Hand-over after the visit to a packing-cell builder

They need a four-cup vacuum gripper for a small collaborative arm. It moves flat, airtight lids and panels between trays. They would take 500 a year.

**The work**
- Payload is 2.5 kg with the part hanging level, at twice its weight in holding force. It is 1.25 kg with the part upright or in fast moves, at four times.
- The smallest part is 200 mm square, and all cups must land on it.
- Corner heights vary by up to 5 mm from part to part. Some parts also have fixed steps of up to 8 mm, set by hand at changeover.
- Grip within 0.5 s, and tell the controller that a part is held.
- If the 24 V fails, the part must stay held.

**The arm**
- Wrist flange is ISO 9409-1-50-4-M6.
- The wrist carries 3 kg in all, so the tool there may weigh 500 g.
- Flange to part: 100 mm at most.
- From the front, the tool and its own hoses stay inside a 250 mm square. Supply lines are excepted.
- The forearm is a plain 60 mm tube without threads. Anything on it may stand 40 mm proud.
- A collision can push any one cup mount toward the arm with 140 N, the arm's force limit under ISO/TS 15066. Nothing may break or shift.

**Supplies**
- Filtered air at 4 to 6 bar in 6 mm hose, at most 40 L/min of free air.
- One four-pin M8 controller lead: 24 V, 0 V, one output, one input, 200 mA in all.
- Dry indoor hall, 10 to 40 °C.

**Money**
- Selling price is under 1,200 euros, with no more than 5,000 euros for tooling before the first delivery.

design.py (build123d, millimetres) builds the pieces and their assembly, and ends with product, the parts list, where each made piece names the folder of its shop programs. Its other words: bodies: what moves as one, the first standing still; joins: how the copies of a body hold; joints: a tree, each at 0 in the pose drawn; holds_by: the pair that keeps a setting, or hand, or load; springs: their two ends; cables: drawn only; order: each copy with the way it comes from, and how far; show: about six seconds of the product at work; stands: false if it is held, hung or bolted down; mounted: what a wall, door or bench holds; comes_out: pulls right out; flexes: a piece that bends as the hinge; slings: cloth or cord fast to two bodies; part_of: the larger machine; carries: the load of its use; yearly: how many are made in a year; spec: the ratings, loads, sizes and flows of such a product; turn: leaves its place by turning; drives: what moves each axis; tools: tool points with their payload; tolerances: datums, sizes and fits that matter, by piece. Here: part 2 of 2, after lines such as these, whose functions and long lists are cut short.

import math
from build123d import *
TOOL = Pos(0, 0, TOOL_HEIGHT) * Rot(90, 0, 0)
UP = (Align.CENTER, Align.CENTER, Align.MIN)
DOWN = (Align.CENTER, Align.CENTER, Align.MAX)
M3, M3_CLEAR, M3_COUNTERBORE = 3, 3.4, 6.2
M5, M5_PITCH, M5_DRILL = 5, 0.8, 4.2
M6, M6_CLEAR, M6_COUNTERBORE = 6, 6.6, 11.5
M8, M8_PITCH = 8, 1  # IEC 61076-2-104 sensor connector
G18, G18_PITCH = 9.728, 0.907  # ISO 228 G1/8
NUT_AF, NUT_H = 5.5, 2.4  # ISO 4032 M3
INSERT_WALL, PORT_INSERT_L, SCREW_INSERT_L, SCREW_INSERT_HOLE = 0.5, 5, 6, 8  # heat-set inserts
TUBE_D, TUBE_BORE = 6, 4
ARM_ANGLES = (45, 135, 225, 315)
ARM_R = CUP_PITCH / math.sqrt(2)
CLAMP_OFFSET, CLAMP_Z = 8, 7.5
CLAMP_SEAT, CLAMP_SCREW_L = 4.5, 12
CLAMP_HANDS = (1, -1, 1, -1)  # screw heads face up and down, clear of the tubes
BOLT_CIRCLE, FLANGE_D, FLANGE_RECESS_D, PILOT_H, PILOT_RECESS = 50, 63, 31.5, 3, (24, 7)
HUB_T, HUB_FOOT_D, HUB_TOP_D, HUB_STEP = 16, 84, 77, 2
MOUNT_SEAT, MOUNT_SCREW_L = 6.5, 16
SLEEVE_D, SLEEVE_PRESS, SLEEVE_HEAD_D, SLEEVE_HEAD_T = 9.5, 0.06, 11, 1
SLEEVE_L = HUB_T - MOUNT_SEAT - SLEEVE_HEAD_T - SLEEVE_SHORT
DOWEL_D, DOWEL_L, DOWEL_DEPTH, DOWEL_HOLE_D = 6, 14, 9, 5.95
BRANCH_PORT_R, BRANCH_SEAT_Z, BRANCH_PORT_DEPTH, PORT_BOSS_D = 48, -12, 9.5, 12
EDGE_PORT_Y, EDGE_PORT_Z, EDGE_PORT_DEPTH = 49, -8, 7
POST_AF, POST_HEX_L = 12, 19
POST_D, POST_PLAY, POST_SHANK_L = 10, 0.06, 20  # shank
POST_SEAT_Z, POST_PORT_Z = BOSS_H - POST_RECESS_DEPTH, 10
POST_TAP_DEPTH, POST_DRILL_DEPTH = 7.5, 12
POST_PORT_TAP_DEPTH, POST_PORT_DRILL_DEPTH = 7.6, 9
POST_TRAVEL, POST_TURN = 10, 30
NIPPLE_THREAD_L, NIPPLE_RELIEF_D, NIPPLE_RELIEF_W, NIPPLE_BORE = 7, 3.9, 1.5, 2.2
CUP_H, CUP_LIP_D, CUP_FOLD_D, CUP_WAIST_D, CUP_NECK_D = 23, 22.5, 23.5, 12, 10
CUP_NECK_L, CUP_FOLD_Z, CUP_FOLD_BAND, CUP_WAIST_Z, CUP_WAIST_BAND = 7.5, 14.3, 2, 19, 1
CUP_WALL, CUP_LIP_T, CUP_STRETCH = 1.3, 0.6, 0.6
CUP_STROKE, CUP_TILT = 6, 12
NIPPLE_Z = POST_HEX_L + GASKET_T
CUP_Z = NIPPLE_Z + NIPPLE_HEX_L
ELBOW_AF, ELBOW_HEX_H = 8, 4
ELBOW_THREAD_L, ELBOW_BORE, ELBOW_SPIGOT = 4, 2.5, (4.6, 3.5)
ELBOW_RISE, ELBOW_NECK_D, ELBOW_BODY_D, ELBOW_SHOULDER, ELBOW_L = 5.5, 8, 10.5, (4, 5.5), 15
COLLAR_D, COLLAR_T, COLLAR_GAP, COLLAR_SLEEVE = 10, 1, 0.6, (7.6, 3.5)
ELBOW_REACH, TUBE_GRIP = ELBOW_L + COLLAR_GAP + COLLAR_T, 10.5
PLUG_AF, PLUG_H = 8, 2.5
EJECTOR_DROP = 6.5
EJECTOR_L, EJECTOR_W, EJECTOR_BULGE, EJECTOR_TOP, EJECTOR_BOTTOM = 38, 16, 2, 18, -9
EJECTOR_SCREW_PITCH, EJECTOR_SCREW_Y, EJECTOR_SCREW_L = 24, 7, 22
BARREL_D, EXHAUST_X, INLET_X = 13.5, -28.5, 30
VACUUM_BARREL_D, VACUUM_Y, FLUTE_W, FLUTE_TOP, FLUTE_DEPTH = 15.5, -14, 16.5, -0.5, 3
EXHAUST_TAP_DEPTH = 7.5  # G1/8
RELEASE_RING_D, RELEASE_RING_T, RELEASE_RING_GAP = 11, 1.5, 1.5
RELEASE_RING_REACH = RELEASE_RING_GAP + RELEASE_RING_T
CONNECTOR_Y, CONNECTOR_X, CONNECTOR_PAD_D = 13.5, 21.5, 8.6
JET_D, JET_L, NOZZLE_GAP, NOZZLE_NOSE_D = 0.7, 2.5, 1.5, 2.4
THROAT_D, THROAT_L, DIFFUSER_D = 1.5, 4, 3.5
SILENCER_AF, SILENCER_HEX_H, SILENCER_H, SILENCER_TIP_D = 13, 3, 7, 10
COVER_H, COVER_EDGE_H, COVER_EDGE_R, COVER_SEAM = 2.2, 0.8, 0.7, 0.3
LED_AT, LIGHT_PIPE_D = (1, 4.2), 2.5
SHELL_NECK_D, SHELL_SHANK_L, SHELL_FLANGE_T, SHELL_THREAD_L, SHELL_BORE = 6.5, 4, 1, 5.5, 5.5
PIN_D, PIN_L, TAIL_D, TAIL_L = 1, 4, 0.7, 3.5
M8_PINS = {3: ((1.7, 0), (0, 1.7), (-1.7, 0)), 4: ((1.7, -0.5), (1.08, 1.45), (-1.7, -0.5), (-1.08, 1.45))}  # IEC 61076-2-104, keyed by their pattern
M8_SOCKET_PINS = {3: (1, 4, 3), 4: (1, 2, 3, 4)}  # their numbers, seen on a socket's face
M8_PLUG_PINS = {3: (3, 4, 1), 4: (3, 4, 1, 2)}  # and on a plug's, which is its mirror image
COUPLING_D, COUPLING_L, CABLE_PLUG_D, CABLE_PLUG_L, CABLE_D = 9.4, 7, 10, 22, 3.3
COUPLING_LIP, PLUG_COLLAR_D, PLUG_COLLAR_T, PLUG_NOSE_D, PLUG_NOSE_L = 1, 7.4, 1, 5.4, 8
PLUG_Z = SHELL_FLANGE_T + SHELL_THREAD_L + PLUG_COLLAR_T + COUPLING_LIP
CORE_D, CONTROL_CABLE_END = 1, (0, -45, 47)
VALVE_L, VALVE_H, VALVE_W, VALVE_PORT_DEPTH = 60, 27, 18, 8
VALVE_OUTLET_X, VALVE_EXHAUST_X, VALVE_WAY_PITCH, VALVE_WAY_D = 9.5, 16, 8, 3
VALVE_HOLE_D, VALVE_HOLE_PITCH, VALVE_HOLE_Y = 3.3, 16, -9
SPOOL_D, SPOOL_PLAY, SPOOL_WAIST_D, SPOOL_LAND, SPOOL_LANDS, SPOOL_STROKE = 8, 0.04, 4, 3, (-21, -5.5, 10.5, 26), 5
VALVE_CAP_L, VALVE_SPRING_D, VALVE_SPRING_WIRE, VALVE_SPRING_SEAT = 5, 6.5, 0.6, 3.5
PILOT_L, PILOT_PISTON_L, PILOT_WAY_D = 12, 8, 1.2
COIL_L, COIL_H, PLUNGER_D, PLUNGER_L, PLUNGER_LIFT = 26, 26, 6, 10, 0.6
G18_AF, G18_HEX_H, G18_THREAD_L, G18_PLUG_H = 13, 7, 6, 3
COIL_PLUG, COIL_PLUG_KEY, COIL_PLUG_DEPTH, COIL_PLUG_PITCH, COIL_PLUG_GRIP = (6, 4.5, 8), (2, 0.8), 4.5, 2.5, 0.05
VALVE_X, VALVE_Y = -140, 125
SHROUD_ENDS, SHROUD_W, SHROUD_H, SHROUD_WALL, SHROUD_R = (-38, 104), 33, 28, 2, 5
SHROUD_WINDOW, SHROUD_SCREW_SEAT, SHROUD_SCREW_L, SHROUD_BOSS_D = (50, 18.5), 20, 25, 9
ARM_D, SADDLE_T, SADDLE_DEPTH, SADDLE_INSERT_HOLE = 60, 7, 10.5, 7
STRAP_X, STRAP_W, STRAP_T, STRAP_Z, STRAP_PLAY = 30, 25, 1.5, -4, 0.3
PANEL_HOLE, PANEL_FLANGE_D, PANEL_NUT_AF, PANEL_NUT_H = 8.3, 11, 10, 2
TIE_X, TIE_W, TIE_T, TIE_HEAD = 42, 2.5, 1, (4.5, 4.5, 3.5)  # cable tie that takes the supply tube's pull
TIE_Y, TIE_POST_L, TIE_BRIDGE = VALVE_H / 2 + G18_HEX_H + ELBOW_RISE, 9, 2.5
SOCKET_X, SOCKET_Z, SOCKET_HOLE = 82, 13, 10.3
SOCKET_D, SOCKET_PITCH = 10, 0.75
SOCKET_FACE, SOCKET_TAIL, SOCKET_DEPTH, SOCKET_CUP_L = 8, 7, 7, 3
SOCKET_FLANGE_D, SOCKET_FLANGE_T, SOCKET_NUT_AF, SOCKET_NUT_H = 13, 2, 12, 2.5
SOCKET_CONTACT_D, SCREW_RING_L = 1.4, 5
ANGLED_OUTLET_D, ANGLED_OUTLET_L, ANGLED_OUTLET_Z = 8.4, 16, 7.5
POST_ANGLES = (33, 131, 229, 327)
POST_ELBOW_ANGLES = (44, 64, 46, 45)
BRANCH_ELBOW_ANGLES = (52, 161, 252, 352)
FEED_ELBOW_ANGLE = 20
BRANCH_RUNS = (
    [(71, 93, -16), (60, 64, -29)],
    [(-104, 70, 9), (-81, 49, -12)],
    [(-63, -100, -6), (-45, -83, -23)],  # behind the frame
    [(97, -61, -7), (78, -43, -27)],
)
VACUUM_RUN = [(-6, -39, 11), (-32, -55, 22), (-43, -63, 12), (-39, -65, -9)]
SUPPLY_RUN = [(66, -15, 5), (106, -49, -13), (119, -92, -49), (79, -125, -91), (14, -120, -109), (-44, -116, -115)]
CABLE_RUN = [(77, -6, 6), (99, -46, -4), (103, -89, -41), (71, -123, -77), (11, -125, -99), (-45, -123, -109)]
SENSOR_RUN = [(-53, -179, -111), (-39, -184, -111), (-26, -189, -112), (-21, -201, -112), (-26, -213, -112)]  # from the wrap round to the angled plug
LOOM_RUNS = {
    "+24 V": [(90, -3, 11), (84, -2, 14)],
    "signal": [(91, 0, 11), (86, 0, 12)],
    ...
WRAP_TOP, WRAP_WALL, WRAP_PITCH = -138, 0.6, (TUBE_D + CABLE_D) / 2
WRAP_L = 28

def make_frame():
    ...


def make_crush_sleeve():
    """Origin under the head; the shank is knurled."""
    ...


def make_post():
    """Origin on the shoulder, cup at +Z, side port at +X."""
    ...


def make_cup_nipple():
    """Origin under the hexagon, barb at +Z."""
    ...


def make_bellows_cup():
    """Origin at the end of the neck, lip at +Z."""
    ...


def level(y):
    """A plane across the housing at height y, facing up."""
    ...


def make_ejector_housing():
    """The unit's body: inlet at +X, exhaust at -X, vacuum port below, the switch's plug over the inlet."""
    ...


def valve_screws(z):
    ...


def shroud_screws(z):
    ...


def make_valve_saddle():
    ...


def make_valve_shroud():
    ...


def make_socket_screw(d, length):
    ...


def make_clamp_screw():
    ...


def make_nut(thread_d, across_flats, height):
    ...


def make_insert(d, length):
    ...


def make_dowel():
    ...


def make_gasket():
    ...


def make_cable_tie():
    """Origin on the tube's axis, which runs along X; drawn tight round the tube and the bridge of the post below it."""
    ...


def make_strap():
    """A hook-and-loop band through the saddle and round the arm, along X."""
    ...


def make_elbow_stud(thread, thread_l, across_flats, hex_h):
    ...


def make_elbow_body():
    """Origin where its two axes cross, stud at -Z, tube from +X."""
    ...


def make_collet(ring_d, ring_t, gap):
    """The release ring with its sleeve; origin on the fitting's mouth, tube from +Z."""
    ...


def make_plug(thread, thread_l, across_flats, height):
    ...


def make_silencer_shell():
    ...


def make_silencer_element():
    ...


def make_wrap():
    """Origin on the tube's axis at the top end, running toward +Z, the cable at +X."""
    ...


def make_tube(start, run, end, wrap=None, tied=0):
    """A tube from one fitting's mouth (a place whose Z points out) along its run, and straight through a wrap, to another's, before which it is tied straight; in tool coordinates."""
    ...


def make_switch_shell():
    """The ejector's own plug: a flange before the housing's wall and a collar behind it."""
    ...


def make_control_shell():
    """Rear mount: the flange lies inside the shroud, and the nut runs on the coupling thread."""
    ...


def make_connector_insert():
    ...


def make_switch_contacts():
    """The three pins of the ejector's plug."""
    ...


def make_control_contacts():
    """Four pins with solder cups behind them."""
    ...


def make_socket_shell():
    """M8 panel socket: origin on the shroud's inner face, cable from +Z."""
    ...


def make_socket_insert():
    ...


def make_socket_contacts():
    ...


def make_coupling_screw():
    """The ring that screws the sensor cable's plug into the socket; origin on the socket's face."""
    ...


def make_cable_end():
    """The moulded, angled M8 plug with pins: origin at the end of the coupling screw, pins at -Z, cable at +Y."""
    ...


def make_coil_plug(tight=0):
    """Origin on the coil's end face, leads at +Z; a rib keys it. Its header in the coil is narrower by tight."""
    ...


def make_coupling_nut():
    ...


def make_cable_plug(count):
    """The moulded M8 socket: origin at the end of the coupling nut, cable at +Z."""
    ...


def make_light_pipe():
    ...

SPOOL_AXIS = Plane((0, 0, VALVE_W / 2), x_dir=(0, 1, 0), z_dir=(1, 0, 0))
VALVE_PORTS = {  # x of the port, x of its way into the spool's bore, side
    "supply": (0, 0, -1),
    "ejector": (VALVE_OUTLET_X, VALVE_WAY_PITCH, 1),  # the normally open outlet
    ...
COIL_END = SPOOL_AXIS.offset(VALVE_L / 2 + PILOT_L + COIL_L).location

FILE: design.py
def valve_port(x, side):
    return Plane((x, side * VALVE_H / 2, VALVE_W / 2), x_dir=(-1, 0, 0), z_dir=(0, side, 0)).location


def make_valve_body():
    with BuildPart() as body:
        Box(VALVE_L, VALVE_H, VALVE_W, align=UP)
        fillet(body.edges().filter_by(Axis.X), 1)
        with Locations(SPOOL_AXIS):
            Hole(SPOOL_D / 2)
        for port_x, way_x, side in VALVE_PORTS.values():
            with Locations(valve_port(port_x, side)):
                Hole(G18 / 2, VALVE_PORT_DEPTH)
            with Locations(valve_port(way_x, side)):
                Hole(VALVE_WAY_D / 2, VALVE_H / 2)
        with Locations(*valve_screws(0)):
            Hole(VALVE_HOLE_D / 2)
    return body.part


def make_valve_spool():
    """At rest the supply feeds the ejector, so the cups hold on without power; the coil shifts the spool to vent it and let go."""
    start, end = SPOOL_LANDS[0] - SPOOL_LAND / 2, VALVE_L / 2 + PILOT_PISTON_L
    with BuildPart() as spool:
        with Locations(SPOOL_AXIS.offset(start)):
            Cylinder(SPOOL_WAIST_D / 2, end - start, align=UP)
        with Locations(*[SPOOL_AXIS.offset(x) for x in SPOOL_LANDS]):
            Cylinder((SPOOL_D - SPOOL_PLAY) / 2, SPOOL_LAND)
        with Locations(SPOOL_AXIS.offset(end)):
            Cylinder((SPOOL_D + 2 - SPOOL_PLAY) / 2, PILOT_PISTON_L - SPOOL_STROKE, align=DOWN)
    return spool.part


VALVE_SPRING_ENDS = (-VALVE_L / 2 - VALVE_SPRING_SEAT, SPOOL_LANDS[0] - SPOOL_LAND / 2)


def make_valve_spring():
    with BuildPart() as spring:
        Cylinder(VALVE_SPRING_D / 2, VALVE_SPRING_ENDS[1] - VALVE_SPRING_ENDS[0], align=UP)
        Hole(VALVE_SPRING_D / 2 - VALVE_SPRING_WIRE)
    return spring.part


def make_valve_cap():
    with BuildPart() as cap:
        with Locations(SPOOL_AXIS.offset(-VALVE_L / 2)):
            Box(VALVE_H - 1, VALVE_W - 0.6, VALVE_CAP_L, align=DOWN)
            Hole(SPOOL_D / 2, VALVE_SPRING_SEAT)
            Hole(PILOT_WAY_D / 2)
    return cap.part


def make_valve_pilot():
    with BuildPart() as pilot:
        with Locations(SPOOL_AXIS.offset(VALVE_L / 2)):
            Box(VALVE_H - 1, VALVE_W - 0.6, PILOT_L, align=UP)
            Hole(SPOOL_D / 2 + 1, PILOT_PISTON_L)
            Hole(PILOT_WAY_D / 2)
    return pilot.part


def make_valve_coil():
    header = make_coil_plug(COIL_PLUG_GRIP)
    with BuildPart() as coil:
        with Locations(SPOOL_AXIS.offset(VALVE_L / 2 + PILOT_L)):
            Box(COIL_H, VALVE_W - 0.6, COIL_L, align=UP)
            Hole(PLUNGER_D / 2 + 0.05, PLUNGER_L + PLUNGER_LIFT)
        chamfer(coil.edges().filter_by(Axis.X), 1)
        add(COIL_END * header, mode=Mode.SUBTRACT)
    return coil.part


def make_valve_plunger():
    with BuildPart() as plunger:
        with Locations(SPOOL_AXIS.offset(VALVE_L / 2 + PILOT_L)):
            Cylinder(PLUNGER_D / 2, PLUNGER_L, align=UP)
    return plunger.part


# ---------------------------------------------------------------- places, in tool coordinates

def facing(origin, z_dir, x_dir=None):
    return Plane(origin, x_dir=x_dir, z_dir=z_dir).location


def elbow_corner(stud, hex_h=ELBOW_HEX_H):
    return stud * Pos(0, 0, hex_h + ELBOW_RISE)


def elbow_mouth(corner, reach=ELBOW_REACH):
    return corner * facing((reach, 0, 0), (1, 0, 0))


TIPS = [Rot(0, 0, angle) * Pos(ARM_R, 0) for angle in ARM_ANGLES]
CLAMPS = [tip * facing((0, 0, CLAMP_Z), (0, 0, hand), (1, 0, 0)) for tip, hand in zip(TIPS, CLAMP_HANDS)]
BOLTS = [Rot(0, 0, angle) * Pos(BOLT_CIRCLE / 2, 0) for angle in ARM_ANGLES]
POSTS = [Pos(tip.position) * Pos(0, 0, POST_SEAT_Z) * Rot(0, 0, angle) for tip, angle in zip(TIPS, POST_ANGLES)]
POST_PORTS = [post * facing((POST_AF / 2, 0, POST_PORT_Z), (1, 0, 0), (0, 0, -1)) for post in POSTS]
BRANCH_PORTS = [facing((Rot(0, 0, angle) * Pos(BRANCH_PORT_R, 0, BRANCH_SEAT_Z)).position, (0, 0, -1), (1, 0, 0)) for angle in ARM_ANGLES]
CLEANING_PORT, FEED_PORT = [facing((0, side * EDGE_PORT_Y, EDGE_PORT_Z), (0, side, 0), (-1, 0, 0)) for side in (1, -1)]
POST_ELBOWS = [elbow_corner(port) * Rot(0, 0, angle) for port, angle in zip(POST_PORTS, POST_ELBOW_ANGLES)]
BRANCH_ELBOWS = [elbow_corner(port) * Rot(0, 0, -angle) for port, angle in zip(BRANCH_PORTS, BRANCH_ELBOW_ANGLES)]
FEED_ELBOW = elbow_corner(FEED_PORT) * Rot(0, 0, FEED_ELBOW_ANGLE)
ELBOW_PORTS, ELBOWS = [*POST_PORTS, *BRANCH_PORTS, FEED_PORT], [*POST_ELBOWS, *BRANCH_ELBOWS, FEED_ELBOW]

EJECTOR = Pos(0, -EJECTOR_DROP, EJECTOR_W / 2)
EJECTOR_SCREWS = [EJECTOR * Pos(side * EJECTOR_SCREW_PITCH / 2, EJECTOR_SCREW_Y, EJECTOR_W / 2) for side in (-1, 1)]
INLET, VACUUM_PORT = EJECTOR * facing((INLET_X, 0, 0), (1, 0, 0)), EJECTOR * facing((0, VACUUM_Y, 0), (0, -1, 0))
EXHAUST = EJECTOR * facing((EXHAUST_X, 0, 0), (-1, 0, 0), (0, 1, 0))
COVER = EJECTOR * level(EJECTOR_TOP).location
SWITCH_CONNECTOR = EJECTOR * facing((CONNECTOR_X, CONNECTOR_Y, 0), (1, 0, 0), (0, 0, -1))

VALVE = TOOL.inverse() * facing((VALVE_X, VALVE_Y, ARM_D / 2 + STRAP_T), (0, -1, 0), (1, 0, 0))
VALVE_PORT = {name: VALVE * valve_port(x, side) for name, (x, _, side) in VALVE_PORTS.items()}
VALVE_ELBOWS = [elbow_corner(VALVE_PORT["ejector"], G18_HEX_H) * Rot(0, 0, 180), elbow_corner(VALVE_PORT["supply"], G18_HEX_H)]
SILENCERS = [EXHAUST, VALVE_PORT["ejector exhaust"], VALVE_PORT["spare exhaust"]]
CONTROL_CONNECTOR = VALVE * facing((SHROUD_ENDS[1] - SHROUD_WALL - SHELL_FLANGE_T + SHELL_SHANK_L, 0, VALVE_W / 2), (1, 0, 0), (0, 1, 0))
SWITCH_PLUG, CONTROL_PLUG = [connector * Pos(0, 0, PLUG_Z) for connector in (SWITCH_CONNECTOR, CONTROL_CONNECTOR)]
SENSOR_SOCKET = VALVE * facing((SOCKET_X, SHROUD_W / 2 - SHROUD_WALL, SOCKET_Z), (0, 1, 0), (0, 0, 1))
SENSOR_PLUG = SENSOR_SOCKET * Pos(0, 0, SOCKET_FACE + SCREW_RING_L)
WRAP = facing((SENSOR_SOCKET.position.X, WRAP_TOP, VALVE_ELBOWS[0].position.Z), (0, -1, 0), (0, 0, 1))


if __name__ == "__main__":
    post, nipple, cup, gasket = make_post(), make_cup_nipple(), make_bellows_cup(), make_gasket()
    sleeve, mount_screw = make_crush_sleeve(), make_socket_screw(M6, MOUNT_SCREW_L)
    clamp_screw, clamp_nut = make_clamp_screw(), make_nut(M3, NUT_AF, NUT_H)
    ejector_screw, shroud_screw = make_socket_screw(M3, EJECTOR_SCREW_L), make_socket_screw(M3, SHROUD_SCREW_L)
    port_insert, screw_insert = make_insert(M5, PORT_INSERT_L), make_insert(M3, SCREW_INSERT_L)
    stud, valve_stud = make_elbow_stud(M5, ELBOW_THREAD_L, ELBOW_AF, ELBOW_HEX_H), make_elbow_stud(G18, G18_THREAD_L, G18_AF, G18_HEX_H)
    elbow, collet = make_elbow_body(), make_collet(COLLAR_D, COLLAR_T, COLLAR_GAP)
    release_ring = make_collet(RELEASE_RING_D, RELEASE_RING_T, RELEASE_RING_GAP)
    silencer, element = make_silencer_shell(), make_silencer_element()
    insulator, coupling = make_connector_insert(), make_coupling_nut()
    branches = [make_tube(elbow_mouth(a), run, elbow_mouth(b)) for a, run, b in zip(POST_ELBOWS, BRANCH_RUNS, BRANCH_ELBOWS)]
    vacuum_tube = make_tube(VACUUM_PORT * Pos(0, 0, RELEASE_RING_REACH), VACUUM_RUN, elbow_mouth(FEED_ELBOW))
    supply_tube = make_tube(INLET * Pos(0, 0, RELEASE_RING_REACH), SUPPLY_RUN, elbow_mouth(VALVE_ELBOWS[0]), WRAP,
                            tied=TIE_X + TIE_POST_L / 2 - VALVE_OUTLET_X - ELBOW_REACH)

    assembly = Compound(children=[
        TOOL * make_frame(),  # Frame-1
        *[TOOL * bolt * Pos(0, 0, -MOUNT_SEAT - SLEEVE_HEAD_T) * sleeve for bolt in BOLTS],  # Crush sleeve
        *[TOOL * bolt * Pos(0, 0, -MOUNT_SEAT) * mount_screw for bolt in BOLTS],  # Wrist screw
        TOOL * Pos(0, BOLT_CIRCLE / 2, DOWEL_DEPTH - HUB_T - DOWEL_L) * make_dowel(),  # Dowel-1
        *[TOOL * port * port_insert for port in (*BRANCH_PORTS, FEED_PORT, CLEANING_PORT)],  # Port insert
        *[TOOL * screw * Pos(0, 0, -EJECTOR_W) * screw_insert for screw in EJECTOR_SCREWS],  # Screw insert
        TOOL * CLEANING_PORT * make_plug(M5, ELBOW_THREAD_L, PLUG_AF, PLUG_H),  # Port plug-1
        *[TOOL * clamp * facing((CLAMP_OFFSET, CLAMP_SEAT, 0), (0, 1, 0)) * clamp_screw for clamp in CLAMPS],  # Clamp screw
        *[TOOL * clamp * facing((CLAMP_OFFSET, -CLAMP_SEAT, 0), (0, -1, 0), (0, 0, 1)) * clamp_nut for clamp in CLAMPS],  # Clamp nut
        *[TOOL * place * post for place in POSTS],  # Post
        *[TOOL * place * Pos(0, 0, POST_HEX_L) * gasket for place in POSTS],  # Nipple gasket
        *[TOOL * place * Pos(0, 0, NIPPLE_Z) * nipple for place in POSTS],  # Cup nipple
        *[TOOL * place * Pos(0, 0, CUP_Z) * cup for place in POSTS],  # Bellows cup
        *[TOOL * port * stud for port in ELBOW_PORTS],  # Elbow stud
        *[TOOL * corner * elbow for corner in ELBOWS],  # Elbow body
        *[TOOL * elbow_mouth(corner, ELBOW_L) * collet for corner in ELBOWS],  # Elbow collet
        TOOL * branches[0],  # Upper right tube-1
        TOOL * branches[1],  # Upper left tube-1
        TOOL * branches[2],  # Lower left tube-1
        TOOL * branches[3],  # Lower right tube-1
        TOOL * vacuum_tube,  # Vacuum tube-1
        TOOL * supply_tube,  # Supply tube-1
        TOOL * WRAP * make_wrap(),  # Wrap-1
        TOOL * EJECTOR * make_ejector_housing(),  # Ejector housing-1
        *[TOOL * port * release_ring for port in (INLET, VACUUM_PORT)],  # Release ring
        *[TOOL * port * silencer for port in SILENCERS],  # Silencer shell
        *[TOOL * port * Pos(0, 0, SILENCER_H) * element for port in SILENCERS],  # Silencer element
        TOOL * COVER * Pos(LED_AT[0], -LED_AT[1], COVER_H) * make_light_pipe(),  # Light pipe-1
        TOOL * SWITCH_CONNECTOR * make_switch_shell(),  # Switch connector shell-1
        TOOL * SWITCH_CONNECTOR * insulator,  # Switch connector insert-1
        TOOL * SWITCH_CONNECTOR * make_switch_contacts(),  # Switch connector contacts-1
        TOOL * SWITCH_PLUG * Pos(0, 0, -COUPLING_L) * coupling,  # Switch cable nut-1
        TOOL * SWITCH_PLUG * make_cable_plug(3),  # Switch cable plug-1
        *[TOOL * screw * ejector_screw for screw in EJECTOR_SCREWS],  # Ejector screw
        TOOL * VALVE * make_valve_saddle(),  # Valve saddle-1
        TOOL * VALVE * make_valve_shroud(),  # Valve shroud-1
        TOOL * VALVE * Pos(STRAP_X, 0) * make_strap(),  # Strap-1
        *[TOOL * VALVE * Pos(at) * screw_insert for at in shroud_screws(0)],  # Screw insert
        *[TOOL * VALVE * Pos(at) * shroud_screw for at in shroud_screws(SHROUD_SCREW_SEAT)],  # Shroud screw
        TOOL * VALVE * make_valve_body(),  # Valve body-1
        TOOL * VALVE * make_valve_spool(),  # Valve spool-1
        TOOL * VALVE * SPOOL_AXIS.offset(VALVE_SPRING_ENDS[0]).location * make_valve_spring(),  # Valve spring-1
        TOOL * VALVE * make_valve_cap(),  # Valve cap-1
        TOOL * VALVE * make_valve_pilot(),  # Valve pilot-1
        TOOL * VALVE * make_valve_coil(),  # Valve coil-1
        TOOL * VALVE * make_valve_plunger(),  # Valve plunger-1
        TOOL * VALVE_PORT["spare"] * make_plug(G18, G18_THREAD_L, G18_AF, G18_PLUG_H),  # Valve plug-1
        *[TOOL * VALVE_PORT[name] * valve_stud for name in ("ejector", "supply")],  # Valve elbow stud
        *[TOOL * corner * elbow for corner in VALVE_ELBOWS],  # Valve elbow body
        *[TOOL * elbow_mouth(corner, ELBOW_L) * collet for corner in VALVE_ELBOWS],  # Valve elbow collet
        TOOL * CONTROL_CONNECTOR * make_control_shell(),  # Control connector shell-1
        TOOL * CONTROL_CONNECTOR * Pos(0, 0, SHELL_FLANGE_T - PANEL_NUT_H) * make_nut(M8, PANEL_NUT_AF, PANEL_NUT_H),  # Control connector nut-1
        TOOL * CONTROL_CONNECTOR * insulator,  # Control connector insert-1
        TOOL * CONTROL_CONNECTOR * make_control_contacts(),  # Control connector contacts-1
        TOOL * CONTROL_PLUG * Pos(0, 0, -COUPLING_L) * coupling,  # Control cable nut-1
        TOOL * CONTROL_PLUG * make_cable_plug(4),  # Control cable plug-1
        TOOL * VALVE * COIL_END * make_coil_plug(),  # Coil plug-1
        TOOL * SENSOR_SOCKET * make_socket_shell(),  # Sensor connector shell-1
        TOOL * SENSOR_SOCKET * make_socket_insert(),  # Sensor connector insert-1
        TOOL * SENSOR_SOCKET * make_socket_contacts(),  # Sensor connector contacts-1
        TOOL * SENSOR_SOCKET * Pos(0, 0, SHROUD_WALL) * make_nut(SOCKET_D, SOCKET_NUT_AF, SOCKET_NUT_H),  # Sensor connector nut-1
        TOOL * SENSOR_SOCKET * Pos(0, 0, SOCKET_FACE) * make_coupling_screw(),  # Sensor cable ring-1
        TOOL * SENSOR_PLUG * make_cable_end(),  # Sensor cable plug-1
        TOOL * VALVE * Pos(TIE_X, TIE_Y, VALVE_W / 2) * make_cable_tie(),  # Cable tie-1
    ])


# ---------------------------------------------------------------- product

def point(place, x=0, y=0, z=0):
    return list((TOOL * place * Pos(x, y, z)).position)


def way(place, x=0, y=0, z=1):
    return list(Vector(point(place, x, y, z)) - Vector(point(place)))


def copies(piece, *numbers):
    return [f"{piece}-{n}" for n in numbers]


def thread(male, d, pitch, start, end):
    return {"male": male, "d": d, "pitch": pitch, "from": list(start), "to": list(end)}


def made(folder, material, finish, **more):
    return {"folder": folder, "material": material, "finish": finish, **more}


def bought(name, material, finish, grams, **more):
    return {"bought": name, "material": material, "finish": finish, "grams": grams, **more}


def tube(length):
    return {"bought": f"polyurethane tube 6 x 4, 10 bar, cut to {length} mm", "material": "TPU", "finish": "clear", "tube": TUBE_D, "flexible": True}


CORNERS = (1, 2, 3, 4)
BRANCH_TUBES = ("Upper right tube-1", "Upper left tube-1", "Lower left tube-1", "Lower right tube-1")
ELBOW_M5 = "push-in elbow M5, 6 mm tube, compact, swivelling, with sealing ring, 10 bar"
ELBOW_G18 = "push-in elbow G1/8, 6 mm tube, compact, swivelling, with sealing ring, 10 bar"
# A catalogue T-type ejector of the Festo VN kind, 36 g
VACUUM_EJECTOR = ("compact vacuum ejector with vacuum switch, 0.7 mm nozzle, 1 to 8 bar, -0.88 bar, 16 L/min suction, "
                  "6 mm push-in ports, G1/8 exhaust, 24 V DC, PNP 100 mA, M8 3 pins")
SILENCER = "sintered bronze silencer G1/8, short"
CONTROL_M8 = "M8 panel plug, 4 pins, rear mount with nut, solder cups, 30 V 3 A"
SENSOR_M8 = "M8 panel socket, 3 contacts, rear mount with nut, solder cups, 60 V 3 A"
SENSOR_CABLE = "M8 sensor cable, 3 pins, straight moulded socket, 30 V 3 A"
SENSOR_CABLE_END = "angled moulded M8 plug on the sensor cable's other end, 3 pins, 30 V 3 A"
CONTROL_CABLE = "M8 controller cable, 4 wires, straight moulded socket, 30 V 3 A"
SOLENOID_VALVE = "pneumatic solenoid valve 5/2, monostable, G1/8, 24 V DC 3 W, 100 % duty, with suppressor diode and keyed 2-pin header"
SUCTION_CUP = "bellows suction cup 22 mm, 1.5 folds, nitrile, M5 male with captive gasket, 14 N"
STUD_M5 = [thread(True, M5, M5_PITCH, (0, 0, 0), (0, 0, -ELBOW_THREAD_L))]
STUD_G18 = [thread(True, G18, G18_PITCH, (0, 0, 0), (0, 0, -G18_THREAD_L))]
SHELL_M8 = [thread(True, M8, M8_PITCH, (0, 0, SHELL_FLANGE_T), (0, 0, SHELL_FLANGE_T + SHELL_THREAD_L))]
NUT_M8 = [thread(False, M8, M8_PITCH, (0, 0, 0), (0, 0, COUPLING_L - COUPLING_LIP))]
VALVE_THREADS = [thread(False, G18, G18_PITCH, valve_port(x, side).position, (valve_port(x, side) * Pos(0, 0, -VALVE_PORT_DEPTH)).position)
                 for x, _, side in VALVE_PORTS.values()]

pieces = {
    "Frame": made("frame", "PA12", "#2b2a2d plastic"),
    "Crush sleeve": made("crush_sleeve", "stainless steel 303", "stainless steel"),
    "Post": made("post", "aluminium 6061-T6", "black anodised", threads=[
        thread(False, M5, M5_PITCH, (0, 0, POST_HEX_L), (0, 0, POST_HEX_L - POST_TAP_DEPTH)),
        thread(False, M5, M5_PITCH, (POST_AF / 2, 0, POST_PORT_Z), (POST_AF / 2 - POST_PORT_TAP_DEPTH, 0, POST_PORT_Z))]),
    "Valve saddle": made("valve_saddle", "PA12", "#2b2a2d plastic"),
    "Valve shroud": made("valve_shroud", "PA12", "#2b2a2d plastic"),
    "Wrist screw": {"bought": f"ISO4762 M6x{MOUNT_SCREW_L}", "finish": "blackened steel", "hosted": True},
    "Ejector screw": {"bought": f"ISO4762 M3x{EJECTOR_SCREW_L}", "finish": "blackened steel"},
    "Shroud screw": {"bought": f"ISO4762 M3x{SHROUD_SCREW_L}", "finish": "blackened steel"},
    "Clamp screw": {"bought": f"ISO7380 M3x{CLAMP_SCREW_L}", "finish": "zinc steel"},  # 0.25 N m with removable threadlocker: 250 N of preload, 15 MPa on the nylon, holds a post with 210 N
    "Clamp nut": {"bought": "ISO4032 M3", "finish": "zinc steel"},
    "Dowel": {"bought": f"ISO2338 {DOWEL_D}x{DOWEL_L}"},
    "Port insert": {"bought": f"INSERT M5x{PORT_INSERT_L}"},
    "Screw insert": {"bought": f"INSERT M3x{SCREW_INSERT_L}"},
    "Cup nipple": bought(SUCTION_CUP, "brass", "nickel", 3.3, threads=[thread(True, M5, M5_PITCH, (0, 0, -NIPPLE_RELIEF_W), (0, 0, -NIPPLE_THREAD_L))]),
    "Nipple gasket": bought(SUCTION_CUP, "PA6", "white plastic", 0.04),
    "Bellows cup": bought(SUCTION_CUP, "rubber NBR", "#3560c4 plastic", 2.2),
    "Port plug": bought("blanking plug M5 with sealing ring", "brass", "nickel", 1.6, threads=STUD_M5),
    "Valve plug": bought("blanking plug G1/8 with sealing ring", "brass", "nickel", 7, threads=STUD_G18),
    "Elbow stud": bought(ELBOW_M5, "brass", "nickel", 2.7, threads=STUD_M5),
    "Elbow body": bought(ELBOW_M5, "PBT-GF30", "#242322 plastic", 1.5),
    "Elbow collet": bought(ELBOW_M5, "acetal (POM)", "#242322 plastic", 0.2),
    "Valve elbow stud": bought(ELBOW_G18, "brass", "nickel", 12, threads=STUD_G18),
    "Valve elbow body": bought(ELBOW_G18, "PBT-GF30", "#242322 plastic", 1.5),
    "Valve elbow collet": bought(ELBOW_G18, "acetal (POM)", "#242322 plastic", 0.2),
    "Silencer shell": bought(SILENCER, "brass", "brass", 7, threads=STUD_G18),  # hand-tight in the ejector, whose exhaust has no pressure
    "Silencer element": bought(SILENCER, "sintered bronze", "bronze", 0.7),
    "Upper right tube": tube(112), "Upper left tube": tube(107), "Lower left tube": tube(110), "Lower right tube": tube(108),
    "Vacuum tube": tube(138), "Supply tube": tube(522),
    "Ejector housing": bought(VACUUM_EJECTOR, "PBT-GF30", "#ecebee plastic", 33.5, threads=[
        thread(False, G18, G18_PITCH, (EXHAUST_X, 0, 0), (EXHAUST_X + EXHAUST_TAP_DEPTH, 0, 0))]),
    "Release ring": bought(VACUUM_EJECTOR, "acetal (POM)", "#1c8fe0 plastic", 0.2),
    "Light pipe": bought(VACUUM_EJECTOR, "PC", "#8fb89a plastic", 0.02),
    "Switch connector shell": bought(VACUUM_EJECTOR, "brass", "nickel", 1.9, threads=SHELL_M8),
    "Switch connector insert": bought(VACUUM_EJECTOR, "PA6", "black plastic", 0.1),
    "Switch connector contacts": bought(VACUUM_EJECTOR, "brass", "gold", 0.08),
    "Control connector shell": bought(CONTROL_M8, "brass", "nickel", 2.5, threads=[
        thread(True, M8, M8_PITCH, (0, 0, SHELL_FLANGE_T - SHELL_SHANK_L), (0, 0, SHELL_FLANGE_T + SHELL_THREAD_L))]),
    "Control connector nut": bought(CONTROL_M8, "brass", "nickel", 0.6, threads=[thread(False, M8, M8_PITCH, (0, 0, 0), (0, 0, PANEL_NUT_H))]),
    "Control connector insert": bought(CONTROL_M8, "PA6", "black plastic", 0.1),
    "Control connector contacts": bought(CONTROL_M8, "brass", "gold", 0.2),
    "Switch cable nut": bought(SENSOR_CABLE, "brass", "nickel", 1.1, threads=NUT_M8),
    "Switch cable plug": bought(SENSOR_CABLE, "TPU", "#242322 plastic", 2),
    "Control cable nut": bought(CONTROL_CABLE, "brass", "nickel", 1.1, threads=NUT_M8),
    "Control cable plug": bought(CONTROL_CABLE, "TPU", "#242322 plastic", 2),
    "Sensor connector shell": bought(SENSOR_M8, "brass", "nickel", 5, threads=[
        thread(True, SOCKET_D, SOCKET_PITCH, (0, 0, 0), (0, 0, SOCKET_FACE)), thread(False, M8, M8_PITCH, (0, 0, SOCKET_FACE - SOCKET_DEPTH), (0, 0, SOCKET_FACE))]),
    "Sensor connector insert": bought(SENSOR_M8, "PA6", "black plastic", 0.7),
    "Sensor connector contacts": bought(SENSOR_M8, "brass", "gold", 0.45),
    "Sensor connector nut": bought(SENSOR_M8, "brass", "nickel", 1, threads=[thread(False, SOCKET_D, SOCKET_PITCH, (0, 0, 0), (0, 0, SOCKET_NUT_H))]),
    "Sensor cable ring": bought(SENSOR_CABLE_END, "brass", "nickel", 3, threads=[thread(True, M8, M8_PITCH, (0, 0, 0), (0, 0, -SHELL_THREAD_L))]),
    "Sensor cable plug": bought(SENSOR_CABLE_END, "TPU", "#242322 plastic", 2),
    "Coil plug": bought("keyed crimp plug, 2 poles, 2.5 mm pitch, friction lock, 3 A", "PA6", "white plastic", 0.3),
    "Cable tie": bought("cable tie 2.5 x 100, nylon, 80 N", "PA6", "black plastic", 0.15, flexible=True),
    "Wrap": bought("self-closing braided wrap, 8 mm", "fabric", "black fabric", 0.4, flexible=True),
    "Strap": bought("hook-and-loop strap 25 x 300", "fabric", "black fabric", 6, flexible=True),
    "Valve body": bought(SOLENOID_VALVE, "aluminium", "aluminium", 58, threads=VALVE_THREADS),
    "Valve spool": bought(SOLENOID_VALVE, "aluminium", "aluminium", 3.5),
    "Valve spring": bought(SOLENOID_VALVE, "stainless steel 304", "stainless steel", 0.3),
    "Valve cap": bought(SOLENOID_VALVE, "PA6", "black plastic", 2.5),
    "Valve pilot": bought(SOLENOID_VALVE, "PA6", "black plastic", 5.5),
    "Valve coil": bought(SOLENOID_VALVE, "PA6 over copper", "black plastic", 45),

    "Valve plunger": bought(SOLENOID_VALVE, "stainless steel 430", "stainless steel", 2.2),
}


def elbow_parts(n, kind="Elbow"):
    return [f"{kind} stud-{n}", f"{kind} body-{n}", f"{kind} collet-{n}"]


def post_parts(n):
    return [f"Post-{n}", f"Nipple gasket-{n}", f"Cup nipple-{n}", *elbow_parts(n)]


def put(names, place, travel, x=0, y=0, z=1):
    return {"put": [names] if isinstance(names, str) else list(names), "from": way(place, x, y, z), "travel": travel}


def connector_parts(kind):
    return [f"{kind} connector {part}-1" for part in ("shell", "insert", "contacts")]


def silencer_parts(n):
    return [f"Silencer shell-{n}", f"Silencer element-{n}"]


FRAME = Pos()
EJECTOR_PARTS = ["Ejector housing-1", *copies("Release ring", 1, 2), "Light pipe-1", *connector_parts("Switch")]
VALVE_PARTS = [f"Valve {part}-1" for part in ("body", "spool", "spring", "cap", "pilot", "coil", "plunger")]

order = [
    {"put": ["Frame-1"]},
    put(copies("Crush sleeve", *CORNERS), FRAME, 20),  # pressed with the wrist face on a flat ring, so that none stands proud of it
    put(["Dowel-1", *copies("Port insert", *CORNERS)], FRAME, 15, z=-1),
    put("Port insert-5", FEED_PORT, 10),
    put("Port insert-6", CLEANING_PORT, 10),
    put(copies("Screw insert", 1, 2), FRAME, 10),
    put("Port plug-1", CLEANING_PORT, 10),
    *[put(elbow_parts(n), port, 15) for n, port in enumerate(ELBOW_PORTS[4:], 5)],
    *[step for n, clamp, port in zip(CORNERS, CLAMPS, POST_PORTS) for step in (
        put(f"Clamp nut-{n}", clamp, 12, y=-1, z=0),
        {"group": f"post {n}", "steps": [
            {"put": [f"Post-{n}"]}, put([f"Cup nipple-{n}", f"Nipple gasket-{n}", f"Bellows cup-{n}"], FRAME, 15)]},
        put(f"@post {n}", FRAME, 30),
        put(f"Clamp screw-{n}", clamp, 18, y=1, z=0),
        put(elbow_parts(n), port, 15))],
    *[{"put": [name], "in_place": "threaded"} for name in BRANCH_TUBES],
    put(copies("Wrist screw", *CORNERS), FRAME, 30),
    {"group": "ejector", "steps": [{"put": EJECTOR_PARTS}, put(silencer_parts(1), EXHAUST, 15)]},
    put("@ejector", FRAME, 30),
    put(copies("Ejector screw", 1, 2), FRAME, 30),
    {"put": ["Vacuum tube-1"], "in_place": "threaded"},
    {"group": "valve unit", "steps": [
        {"put": ["Valve saddle-1"]},
        put(copies("Screw insert", 3, 4, 5), VALVE, 10),
        put(VALVE_PARTS, VALVE, 30),
        put("Valve plug-1", VALVE_PORT["spare"], 15),
        put(silencer_parts(3), VALVE_PORT["supply"], 15),
        put(elbow_parts(1, "Valve elbow"), VALVE_PORT["ejector"], 15),
        # A spanner reaches the supply elbow only over the empty exhaust port, whose silencer goes in after it, hand-tight
        put(elbow_parts(2, "Valve elbow"), VALVE_PORT["supply"], 25),
        put(silencer_parts(2), VALVE_PORT["supply"], 15),
        # The loom (two panel connectors and the coil's plug) is wired on the bench and goes into the shroud from inside; its leads let the shroud stand 80 mm off
        put("Coil plug-1", VALVE * COIL_END, 10),
        {"group": "shroud", "steps": [
            {"put": ["Valve shroud-1"]},
            put(connector_parts("Control"), CONTROL_CONNECTOR, 12, z=-1),
            put("Control connector nut-1", CONTROL_CONNECTOR, 12),
            put(connector_parts("Sensor"), SENSOR_SOCKET, 10, z=-1),
            put("Sensor connector nut-1", SENSOR_SOCKET, 10)]},
        put("@shroud", VALVE, 35),
        put(copies("Shroud screw", 1, 2, 3), VALVE, 35),
        {"put": ["Strap-1"], "in_place": "threaded"}]},
    put("@valve unit", VALVE, 60, z=-1),
    {"put": ["Supply tube-1"], "in_place": "threaded"},
    put(["Switch cable nut-1", "Switch cable plug-1"], SWITCH_CONNECTOR, 15),
    put(["Sensor cable ring-1", "Sensor cable plug-1"], SENSOR_SOCKET, 10),
    {"put": ["Wrap-1"], "in_place": "wound"},
    {"put": ["Cable tie-1"], "in_place": "tied"},
    put(["Control cable nut-1", "Control cable plug-1"], CONTROL_CONNECTOR, 15),
]

joins = [
    *[[name, "Frame-1", "press"] for name in (*copies("Crush sleeve", *CORNERS), "Dowel-1")],
    # Inserts are knurled and melted in with a hot tip
    *[[name, "Frame-1", "press"] for name in (*copies("Port insert", *range(1, 7)), *copies("Screw insert", 1, 2))],
    *[[name, "Valve saddle-1", "press"] for name in copies("Screw insert", 3, 4, 5)],
    # Each cup's neck is stretched over its barb and pulls off by hand
    *[[f"Bellows cup-{n}", f"Cup nipple-{n}", "press"] for n in CORNERS],
    # A tube is held by its fitting's grab ring, sealed by its lip ring, and freed by pressing the collar
    *[[name, f"Elbow body-{n + 4}", "press"] for n, name in enumerate(BRANCH_TUBES, 1)],
    ["Vacuum tube-1", "Ejector housing-1", "press"], ["Vacuum tube-1", "Elbow body-9", "press"],
    ["Supply tube-1", "Ejector housing-1", "press"], ["Supply tube-1", "Valve elbow body-1", "press"],
    ["Cable tie-1", "Supply tube-1", "tie"], ["Cable tie-1", "Valve shroud-1", "tie"],
    ["Coil plug-1", "Valve coil-1", "press"],
]


def lead(d, finish, *stations):
    """A cable on the frame through stations: (place, way along that place's Z) or a point in tool coordinates."""
    through = [["frame", point(at[0]), way(at[0], z=at[1])] if len(at) == 2 else ["frame", point(FRAME, *at)] for at in stations]
    return {"d": d, "finish": finish, "through": through}


def every(joint, motion, value):
    return {f"{joint} {n}.{motion}": value for n in CORNERS}


def core(colour, start, run, end):
    """A wire of the loom between two terminals (places whose Z points along the wire, away from them), through points in the valve's coordinates."""
    return lead(CORE_D, f"{colour} plastic", (start, 1), *[tuple((VALVE * Pos(at)).position) for at in run], (end, -1))


CONTROL_CUPS = {pin: CONTROL_CONNECTOR * facing((*at, -SHELL_SHANK_L - TAIL_L), (0, 0, -1)) for pin, at in zip(M8_PLUG_PINS[4], M8_PINS[4])}
SENSOR_CUPS = {pin: SENSOR_SOCKET * facing((*at, -SOCKET_TAIL - SOCKET_CUP_L), (0, 0, -1)) for pin, at in zip(M8_SOCKET_PINS[3], M8_PINS[3])}
COIL_PLUS, COIL_MINUS = [VALVE * COIL_END * Pos(side * COIL_PLUG_PITCH / 2, 0, COIL_PLUG[2] - COIL_PLUG_DEPTH) for side in (1, -1)]

cables = [
    lead(CABLE_D, "black rubber", (SWITCH_PLUG * Pos(0, 0, CABLE_PLUG_L), 1), *CABLE_RUN,
         *[(WRAP * Pos(WRAP_PITCH, 0, z), 1) for z in (0, WRAP_L)], *SENSOR_RUN,
         (SENSOR_PLUG * facing((0, ANGLED_OUTLET_L, ANGLED_OUTLET_Z), (0, 1, 0)), -1)),
    core("brown", CONTROL_CUPS[1], LOOM_RUNS["+24 V"], SENSOR_CUPS[1]),
    core("black", CONTROL_CUPS[4], LOOM_RUNS["signal"], SENSOR_CUPS[4]),
    core("white", CONTROL_CUPS[2], LOOM_RUNS["command"], COIL_PLUS),
    core("blue", CONTROL_CUPS[3], LOOM_RUNS["0 V"], COIL_MINUS),
    core("blue", SENSOR_CUPS[3], LOOM_RUNS["sensor 0 V"], COIL_MINUS),
    # The controller cable runs on down the arm; it ends here just behind its plug
    lead(CABLE_D, "black rubber", (CONTROL_PLUG * Pos(0, 0, CABLE_PLUG_L), 1), (CONTROL_PLUG * facing(CONTROL_CABLE_END, (0, -1, 0)), 1)),
]

product = {
    "name": "Four-cup vacuum gripper",
    "yearly": 500,
    "part_of": "collaborative robot arm",
    "stands": False,
    "mounted": [*copies("Wrist screw", *CORNERS), "Frame-1"],
    "pieces": pieces,
    # A cup's neck stays on its post and only folds and lip move; the elbows swivel on their studs, and are drawn as aimed
    "bodies": {"frame": ["Frame-1"], **{f"post {n}": post_parts(n) for n in CORNERS}, **{f"cup {n}": [f"Bellows cup-{n}"] for n in CORNERS}, "spool": ["Valve spool-1"]},
    "joins": joins,
    # A sleeve's length is held from under its head
    "tolerances": {"Crush sleeve": {"datums": [[(SLEEVE_D + SLEEVE_HEAD_D) / 4, 0, 0], [(SLEEVE_D + SLEEVE_PRESS) / 2, 0, -SLEEVE_L / 2]],
                                    "features": [{"at": [(SLEEVE_D + M6_CLEAR) / 4, 0, -SLEEVE_L], "place": 0.02}]}},
    "joints": [
        # A post is set with its clamp screw slack; the split boss then squeezes its shank. Its shoulder ends the range inward.
        # The collar has its full grip, and the tube allows the whole turn, up to POST_TRAVEL; further out, the post is drawn from its boss to be changed.
        *[{"name": f"post {n}", "type": "turn-slide", "on": "frame", "moves": f"post {n}", "at": point(place), "axis": way(place),
           "range": {"slide": [0, POST_SHANK_L], "turn": [-POST_TURN, POST_TURN]}, "holds_by": ["Frame-1", f"Post-{n}"], "comes_out": True} for n, place in zip(CORNERS, POSTS)],
        *[{"name": f"bellows {n}", "type": "turn-slide", "on": f"post {n}", "moves": f"cup {n}", "at": point(place, z=CUP_Z + CUP_NECK_L + CUP_WALL), "axis": way(place, z=-1),
           "about": way(FRAME, 0, 1, 0), "range": {"slide": [0, CUP_STROKE], "turn": [-CUP_TILT, CUP_TILT]}, "flexes": f"Bellows cup-{n}"} for n, place in zip(CORNERS, POSTS)],
        {"name": "valve", "type": "slide", "on": "frame", "moves": "spool", "at": point(VALVE * SPOOL_AXIS.location), "axis": way(VALVE, -1, 0, 0), "range": [0, SPOOL_STROKE]},
    ],
    # The coil opens a pilot seat; air on the 10 mm piston then moves the spool, with these forces at 4 and 6 bar
    "drives": [{"joint": "valve", "by": ["Valve coil-1", "Valve spool-1"], "rated": 30, "peak": 45, "speed": 250}],
    "springs": [{"copy": "Valve spring-1", **{end: [body, point(VALVE, x, 0, VALVE_W / 2)] for end, body, x in zip(("from", "to"), ("frame", "spool"), VALVE_SPRING_ENDS)}}],
    # The branch tubes are springy hoses, pushed into an elbow on the frame and one on their post; they limit its turn
    "slings": [[name, "frame", f"post {n}"] for n, name in zip(CORNERS, BRANCH_TUBES)],
    # Four cups hold 56 N at -0.6 bar and 75 N at -0.8. The payload is for a flat, tight part that hangs level under them (2.3 and 3 times its weight);
    # with the lips upright, or in fast moves, half of it is allowed (4.5 and 6 times its weight).
    "tools": [{"on": "Frame-1", "at": point(FRAME, z=POST_SEAT_Z + CUP_Z + CUP_H), "payload_kg": 2.5}],
    "order": order,
    # Supply: 24 V DC, 0.15 A drawn, from the robot's fused controller output; air at 4 to 6 bar into the valve's lower elbow.
    # The valve is piped normally open: when a stop, a power cut or a broken cable takes the 24 V away, the ejector runs on and the part stays held.
    # Controller cable, 4 wires: pin 1 +24 V, pin 2 release command (PNP output, 125 mA), pin 3 0 V, pin 4 part-present signal (PNP, 100 mA, short-circuit proof).
    # The coil hangs on pins 2 and 3 by its keyed plug; the ejector's switch on pins 1, 3 and 4 by the M8 socket and the sensor cable. Each solder cup takes one wire;
    # the two 0 V wires share a crimp in the coil's plug.
    "cables": cables,
    "show": [
        {"move": {"valve": SPOOL_STROKE}, "seconds": 0.3},
        {"move": {**every("post", "slide", POST_TRAVEL), **every("post", "turn", POST_TURN / 2)}, "seconds": 0.8},
        {"move": {**every("post", "slide", 0), **every("post", "turn", 0)}, "seconds": 0.7},
        {"move": every("bellows", "turn", CUP_TILT), "seconds": 0.6},
        {"move": {**every("bellows", "turn", 0), "valve": 0}, "seconds": 0.6},
        {"move": every("bellows", "slide", CUP_STROKE), "seconds": 0.8},
        {"light": True, "seconds": 1.2},
        {"move": {"valve": SPOOL_STROKE}, "light": False, "seconds": 0.4},
        {"move": every("bellows", "slide", 0), "seconds": 0.8},
    ],
    # The payload hangs on the vacuum in the cups; it is led in at their nipples
    "carries": [{"on": copies("Cup nipple", *CORNERS), "newtons": 25, "way": way(FRAME)}],
    "spec": {
        "grams": 630,  # the valve unit's 230 g, and an estimate of 400 g at the wrist
        "volts": 24,
        "watts": 3.5,
        "hot": dict.fromkeys(copies("Silencer shell", 1, 2, 3), 20),  # they pass only expanded shop air
        "loads": [{"on": "Post-3", "newtons": 140, "way": way(FRAME, z=-1)}],  # a collision at the arm's force limit, ISO/TS 15066
        "mates": [["Frame-1", f"PCD {BOLT_CIRCLE}"]],
        "flows": [
            {"of": "air", "bar": 6, "in": point(elbow_mouth(VALVE_ELBOWS[1]), z=-3), "out": point(EXHAUST, z=2),
             "open": {"valve": 0}, "shut": {"valve": SPOOL_STROKE}, "bore": JET_D},
            *[{"of": "air", "bar": -0.8, "in": point(place, z=CUP_Z + CUP_FOLD_Z), "out": point(EXHAUST, z=2), "bore": THROAT_D} for place in POSTS],
        ],
    },
}
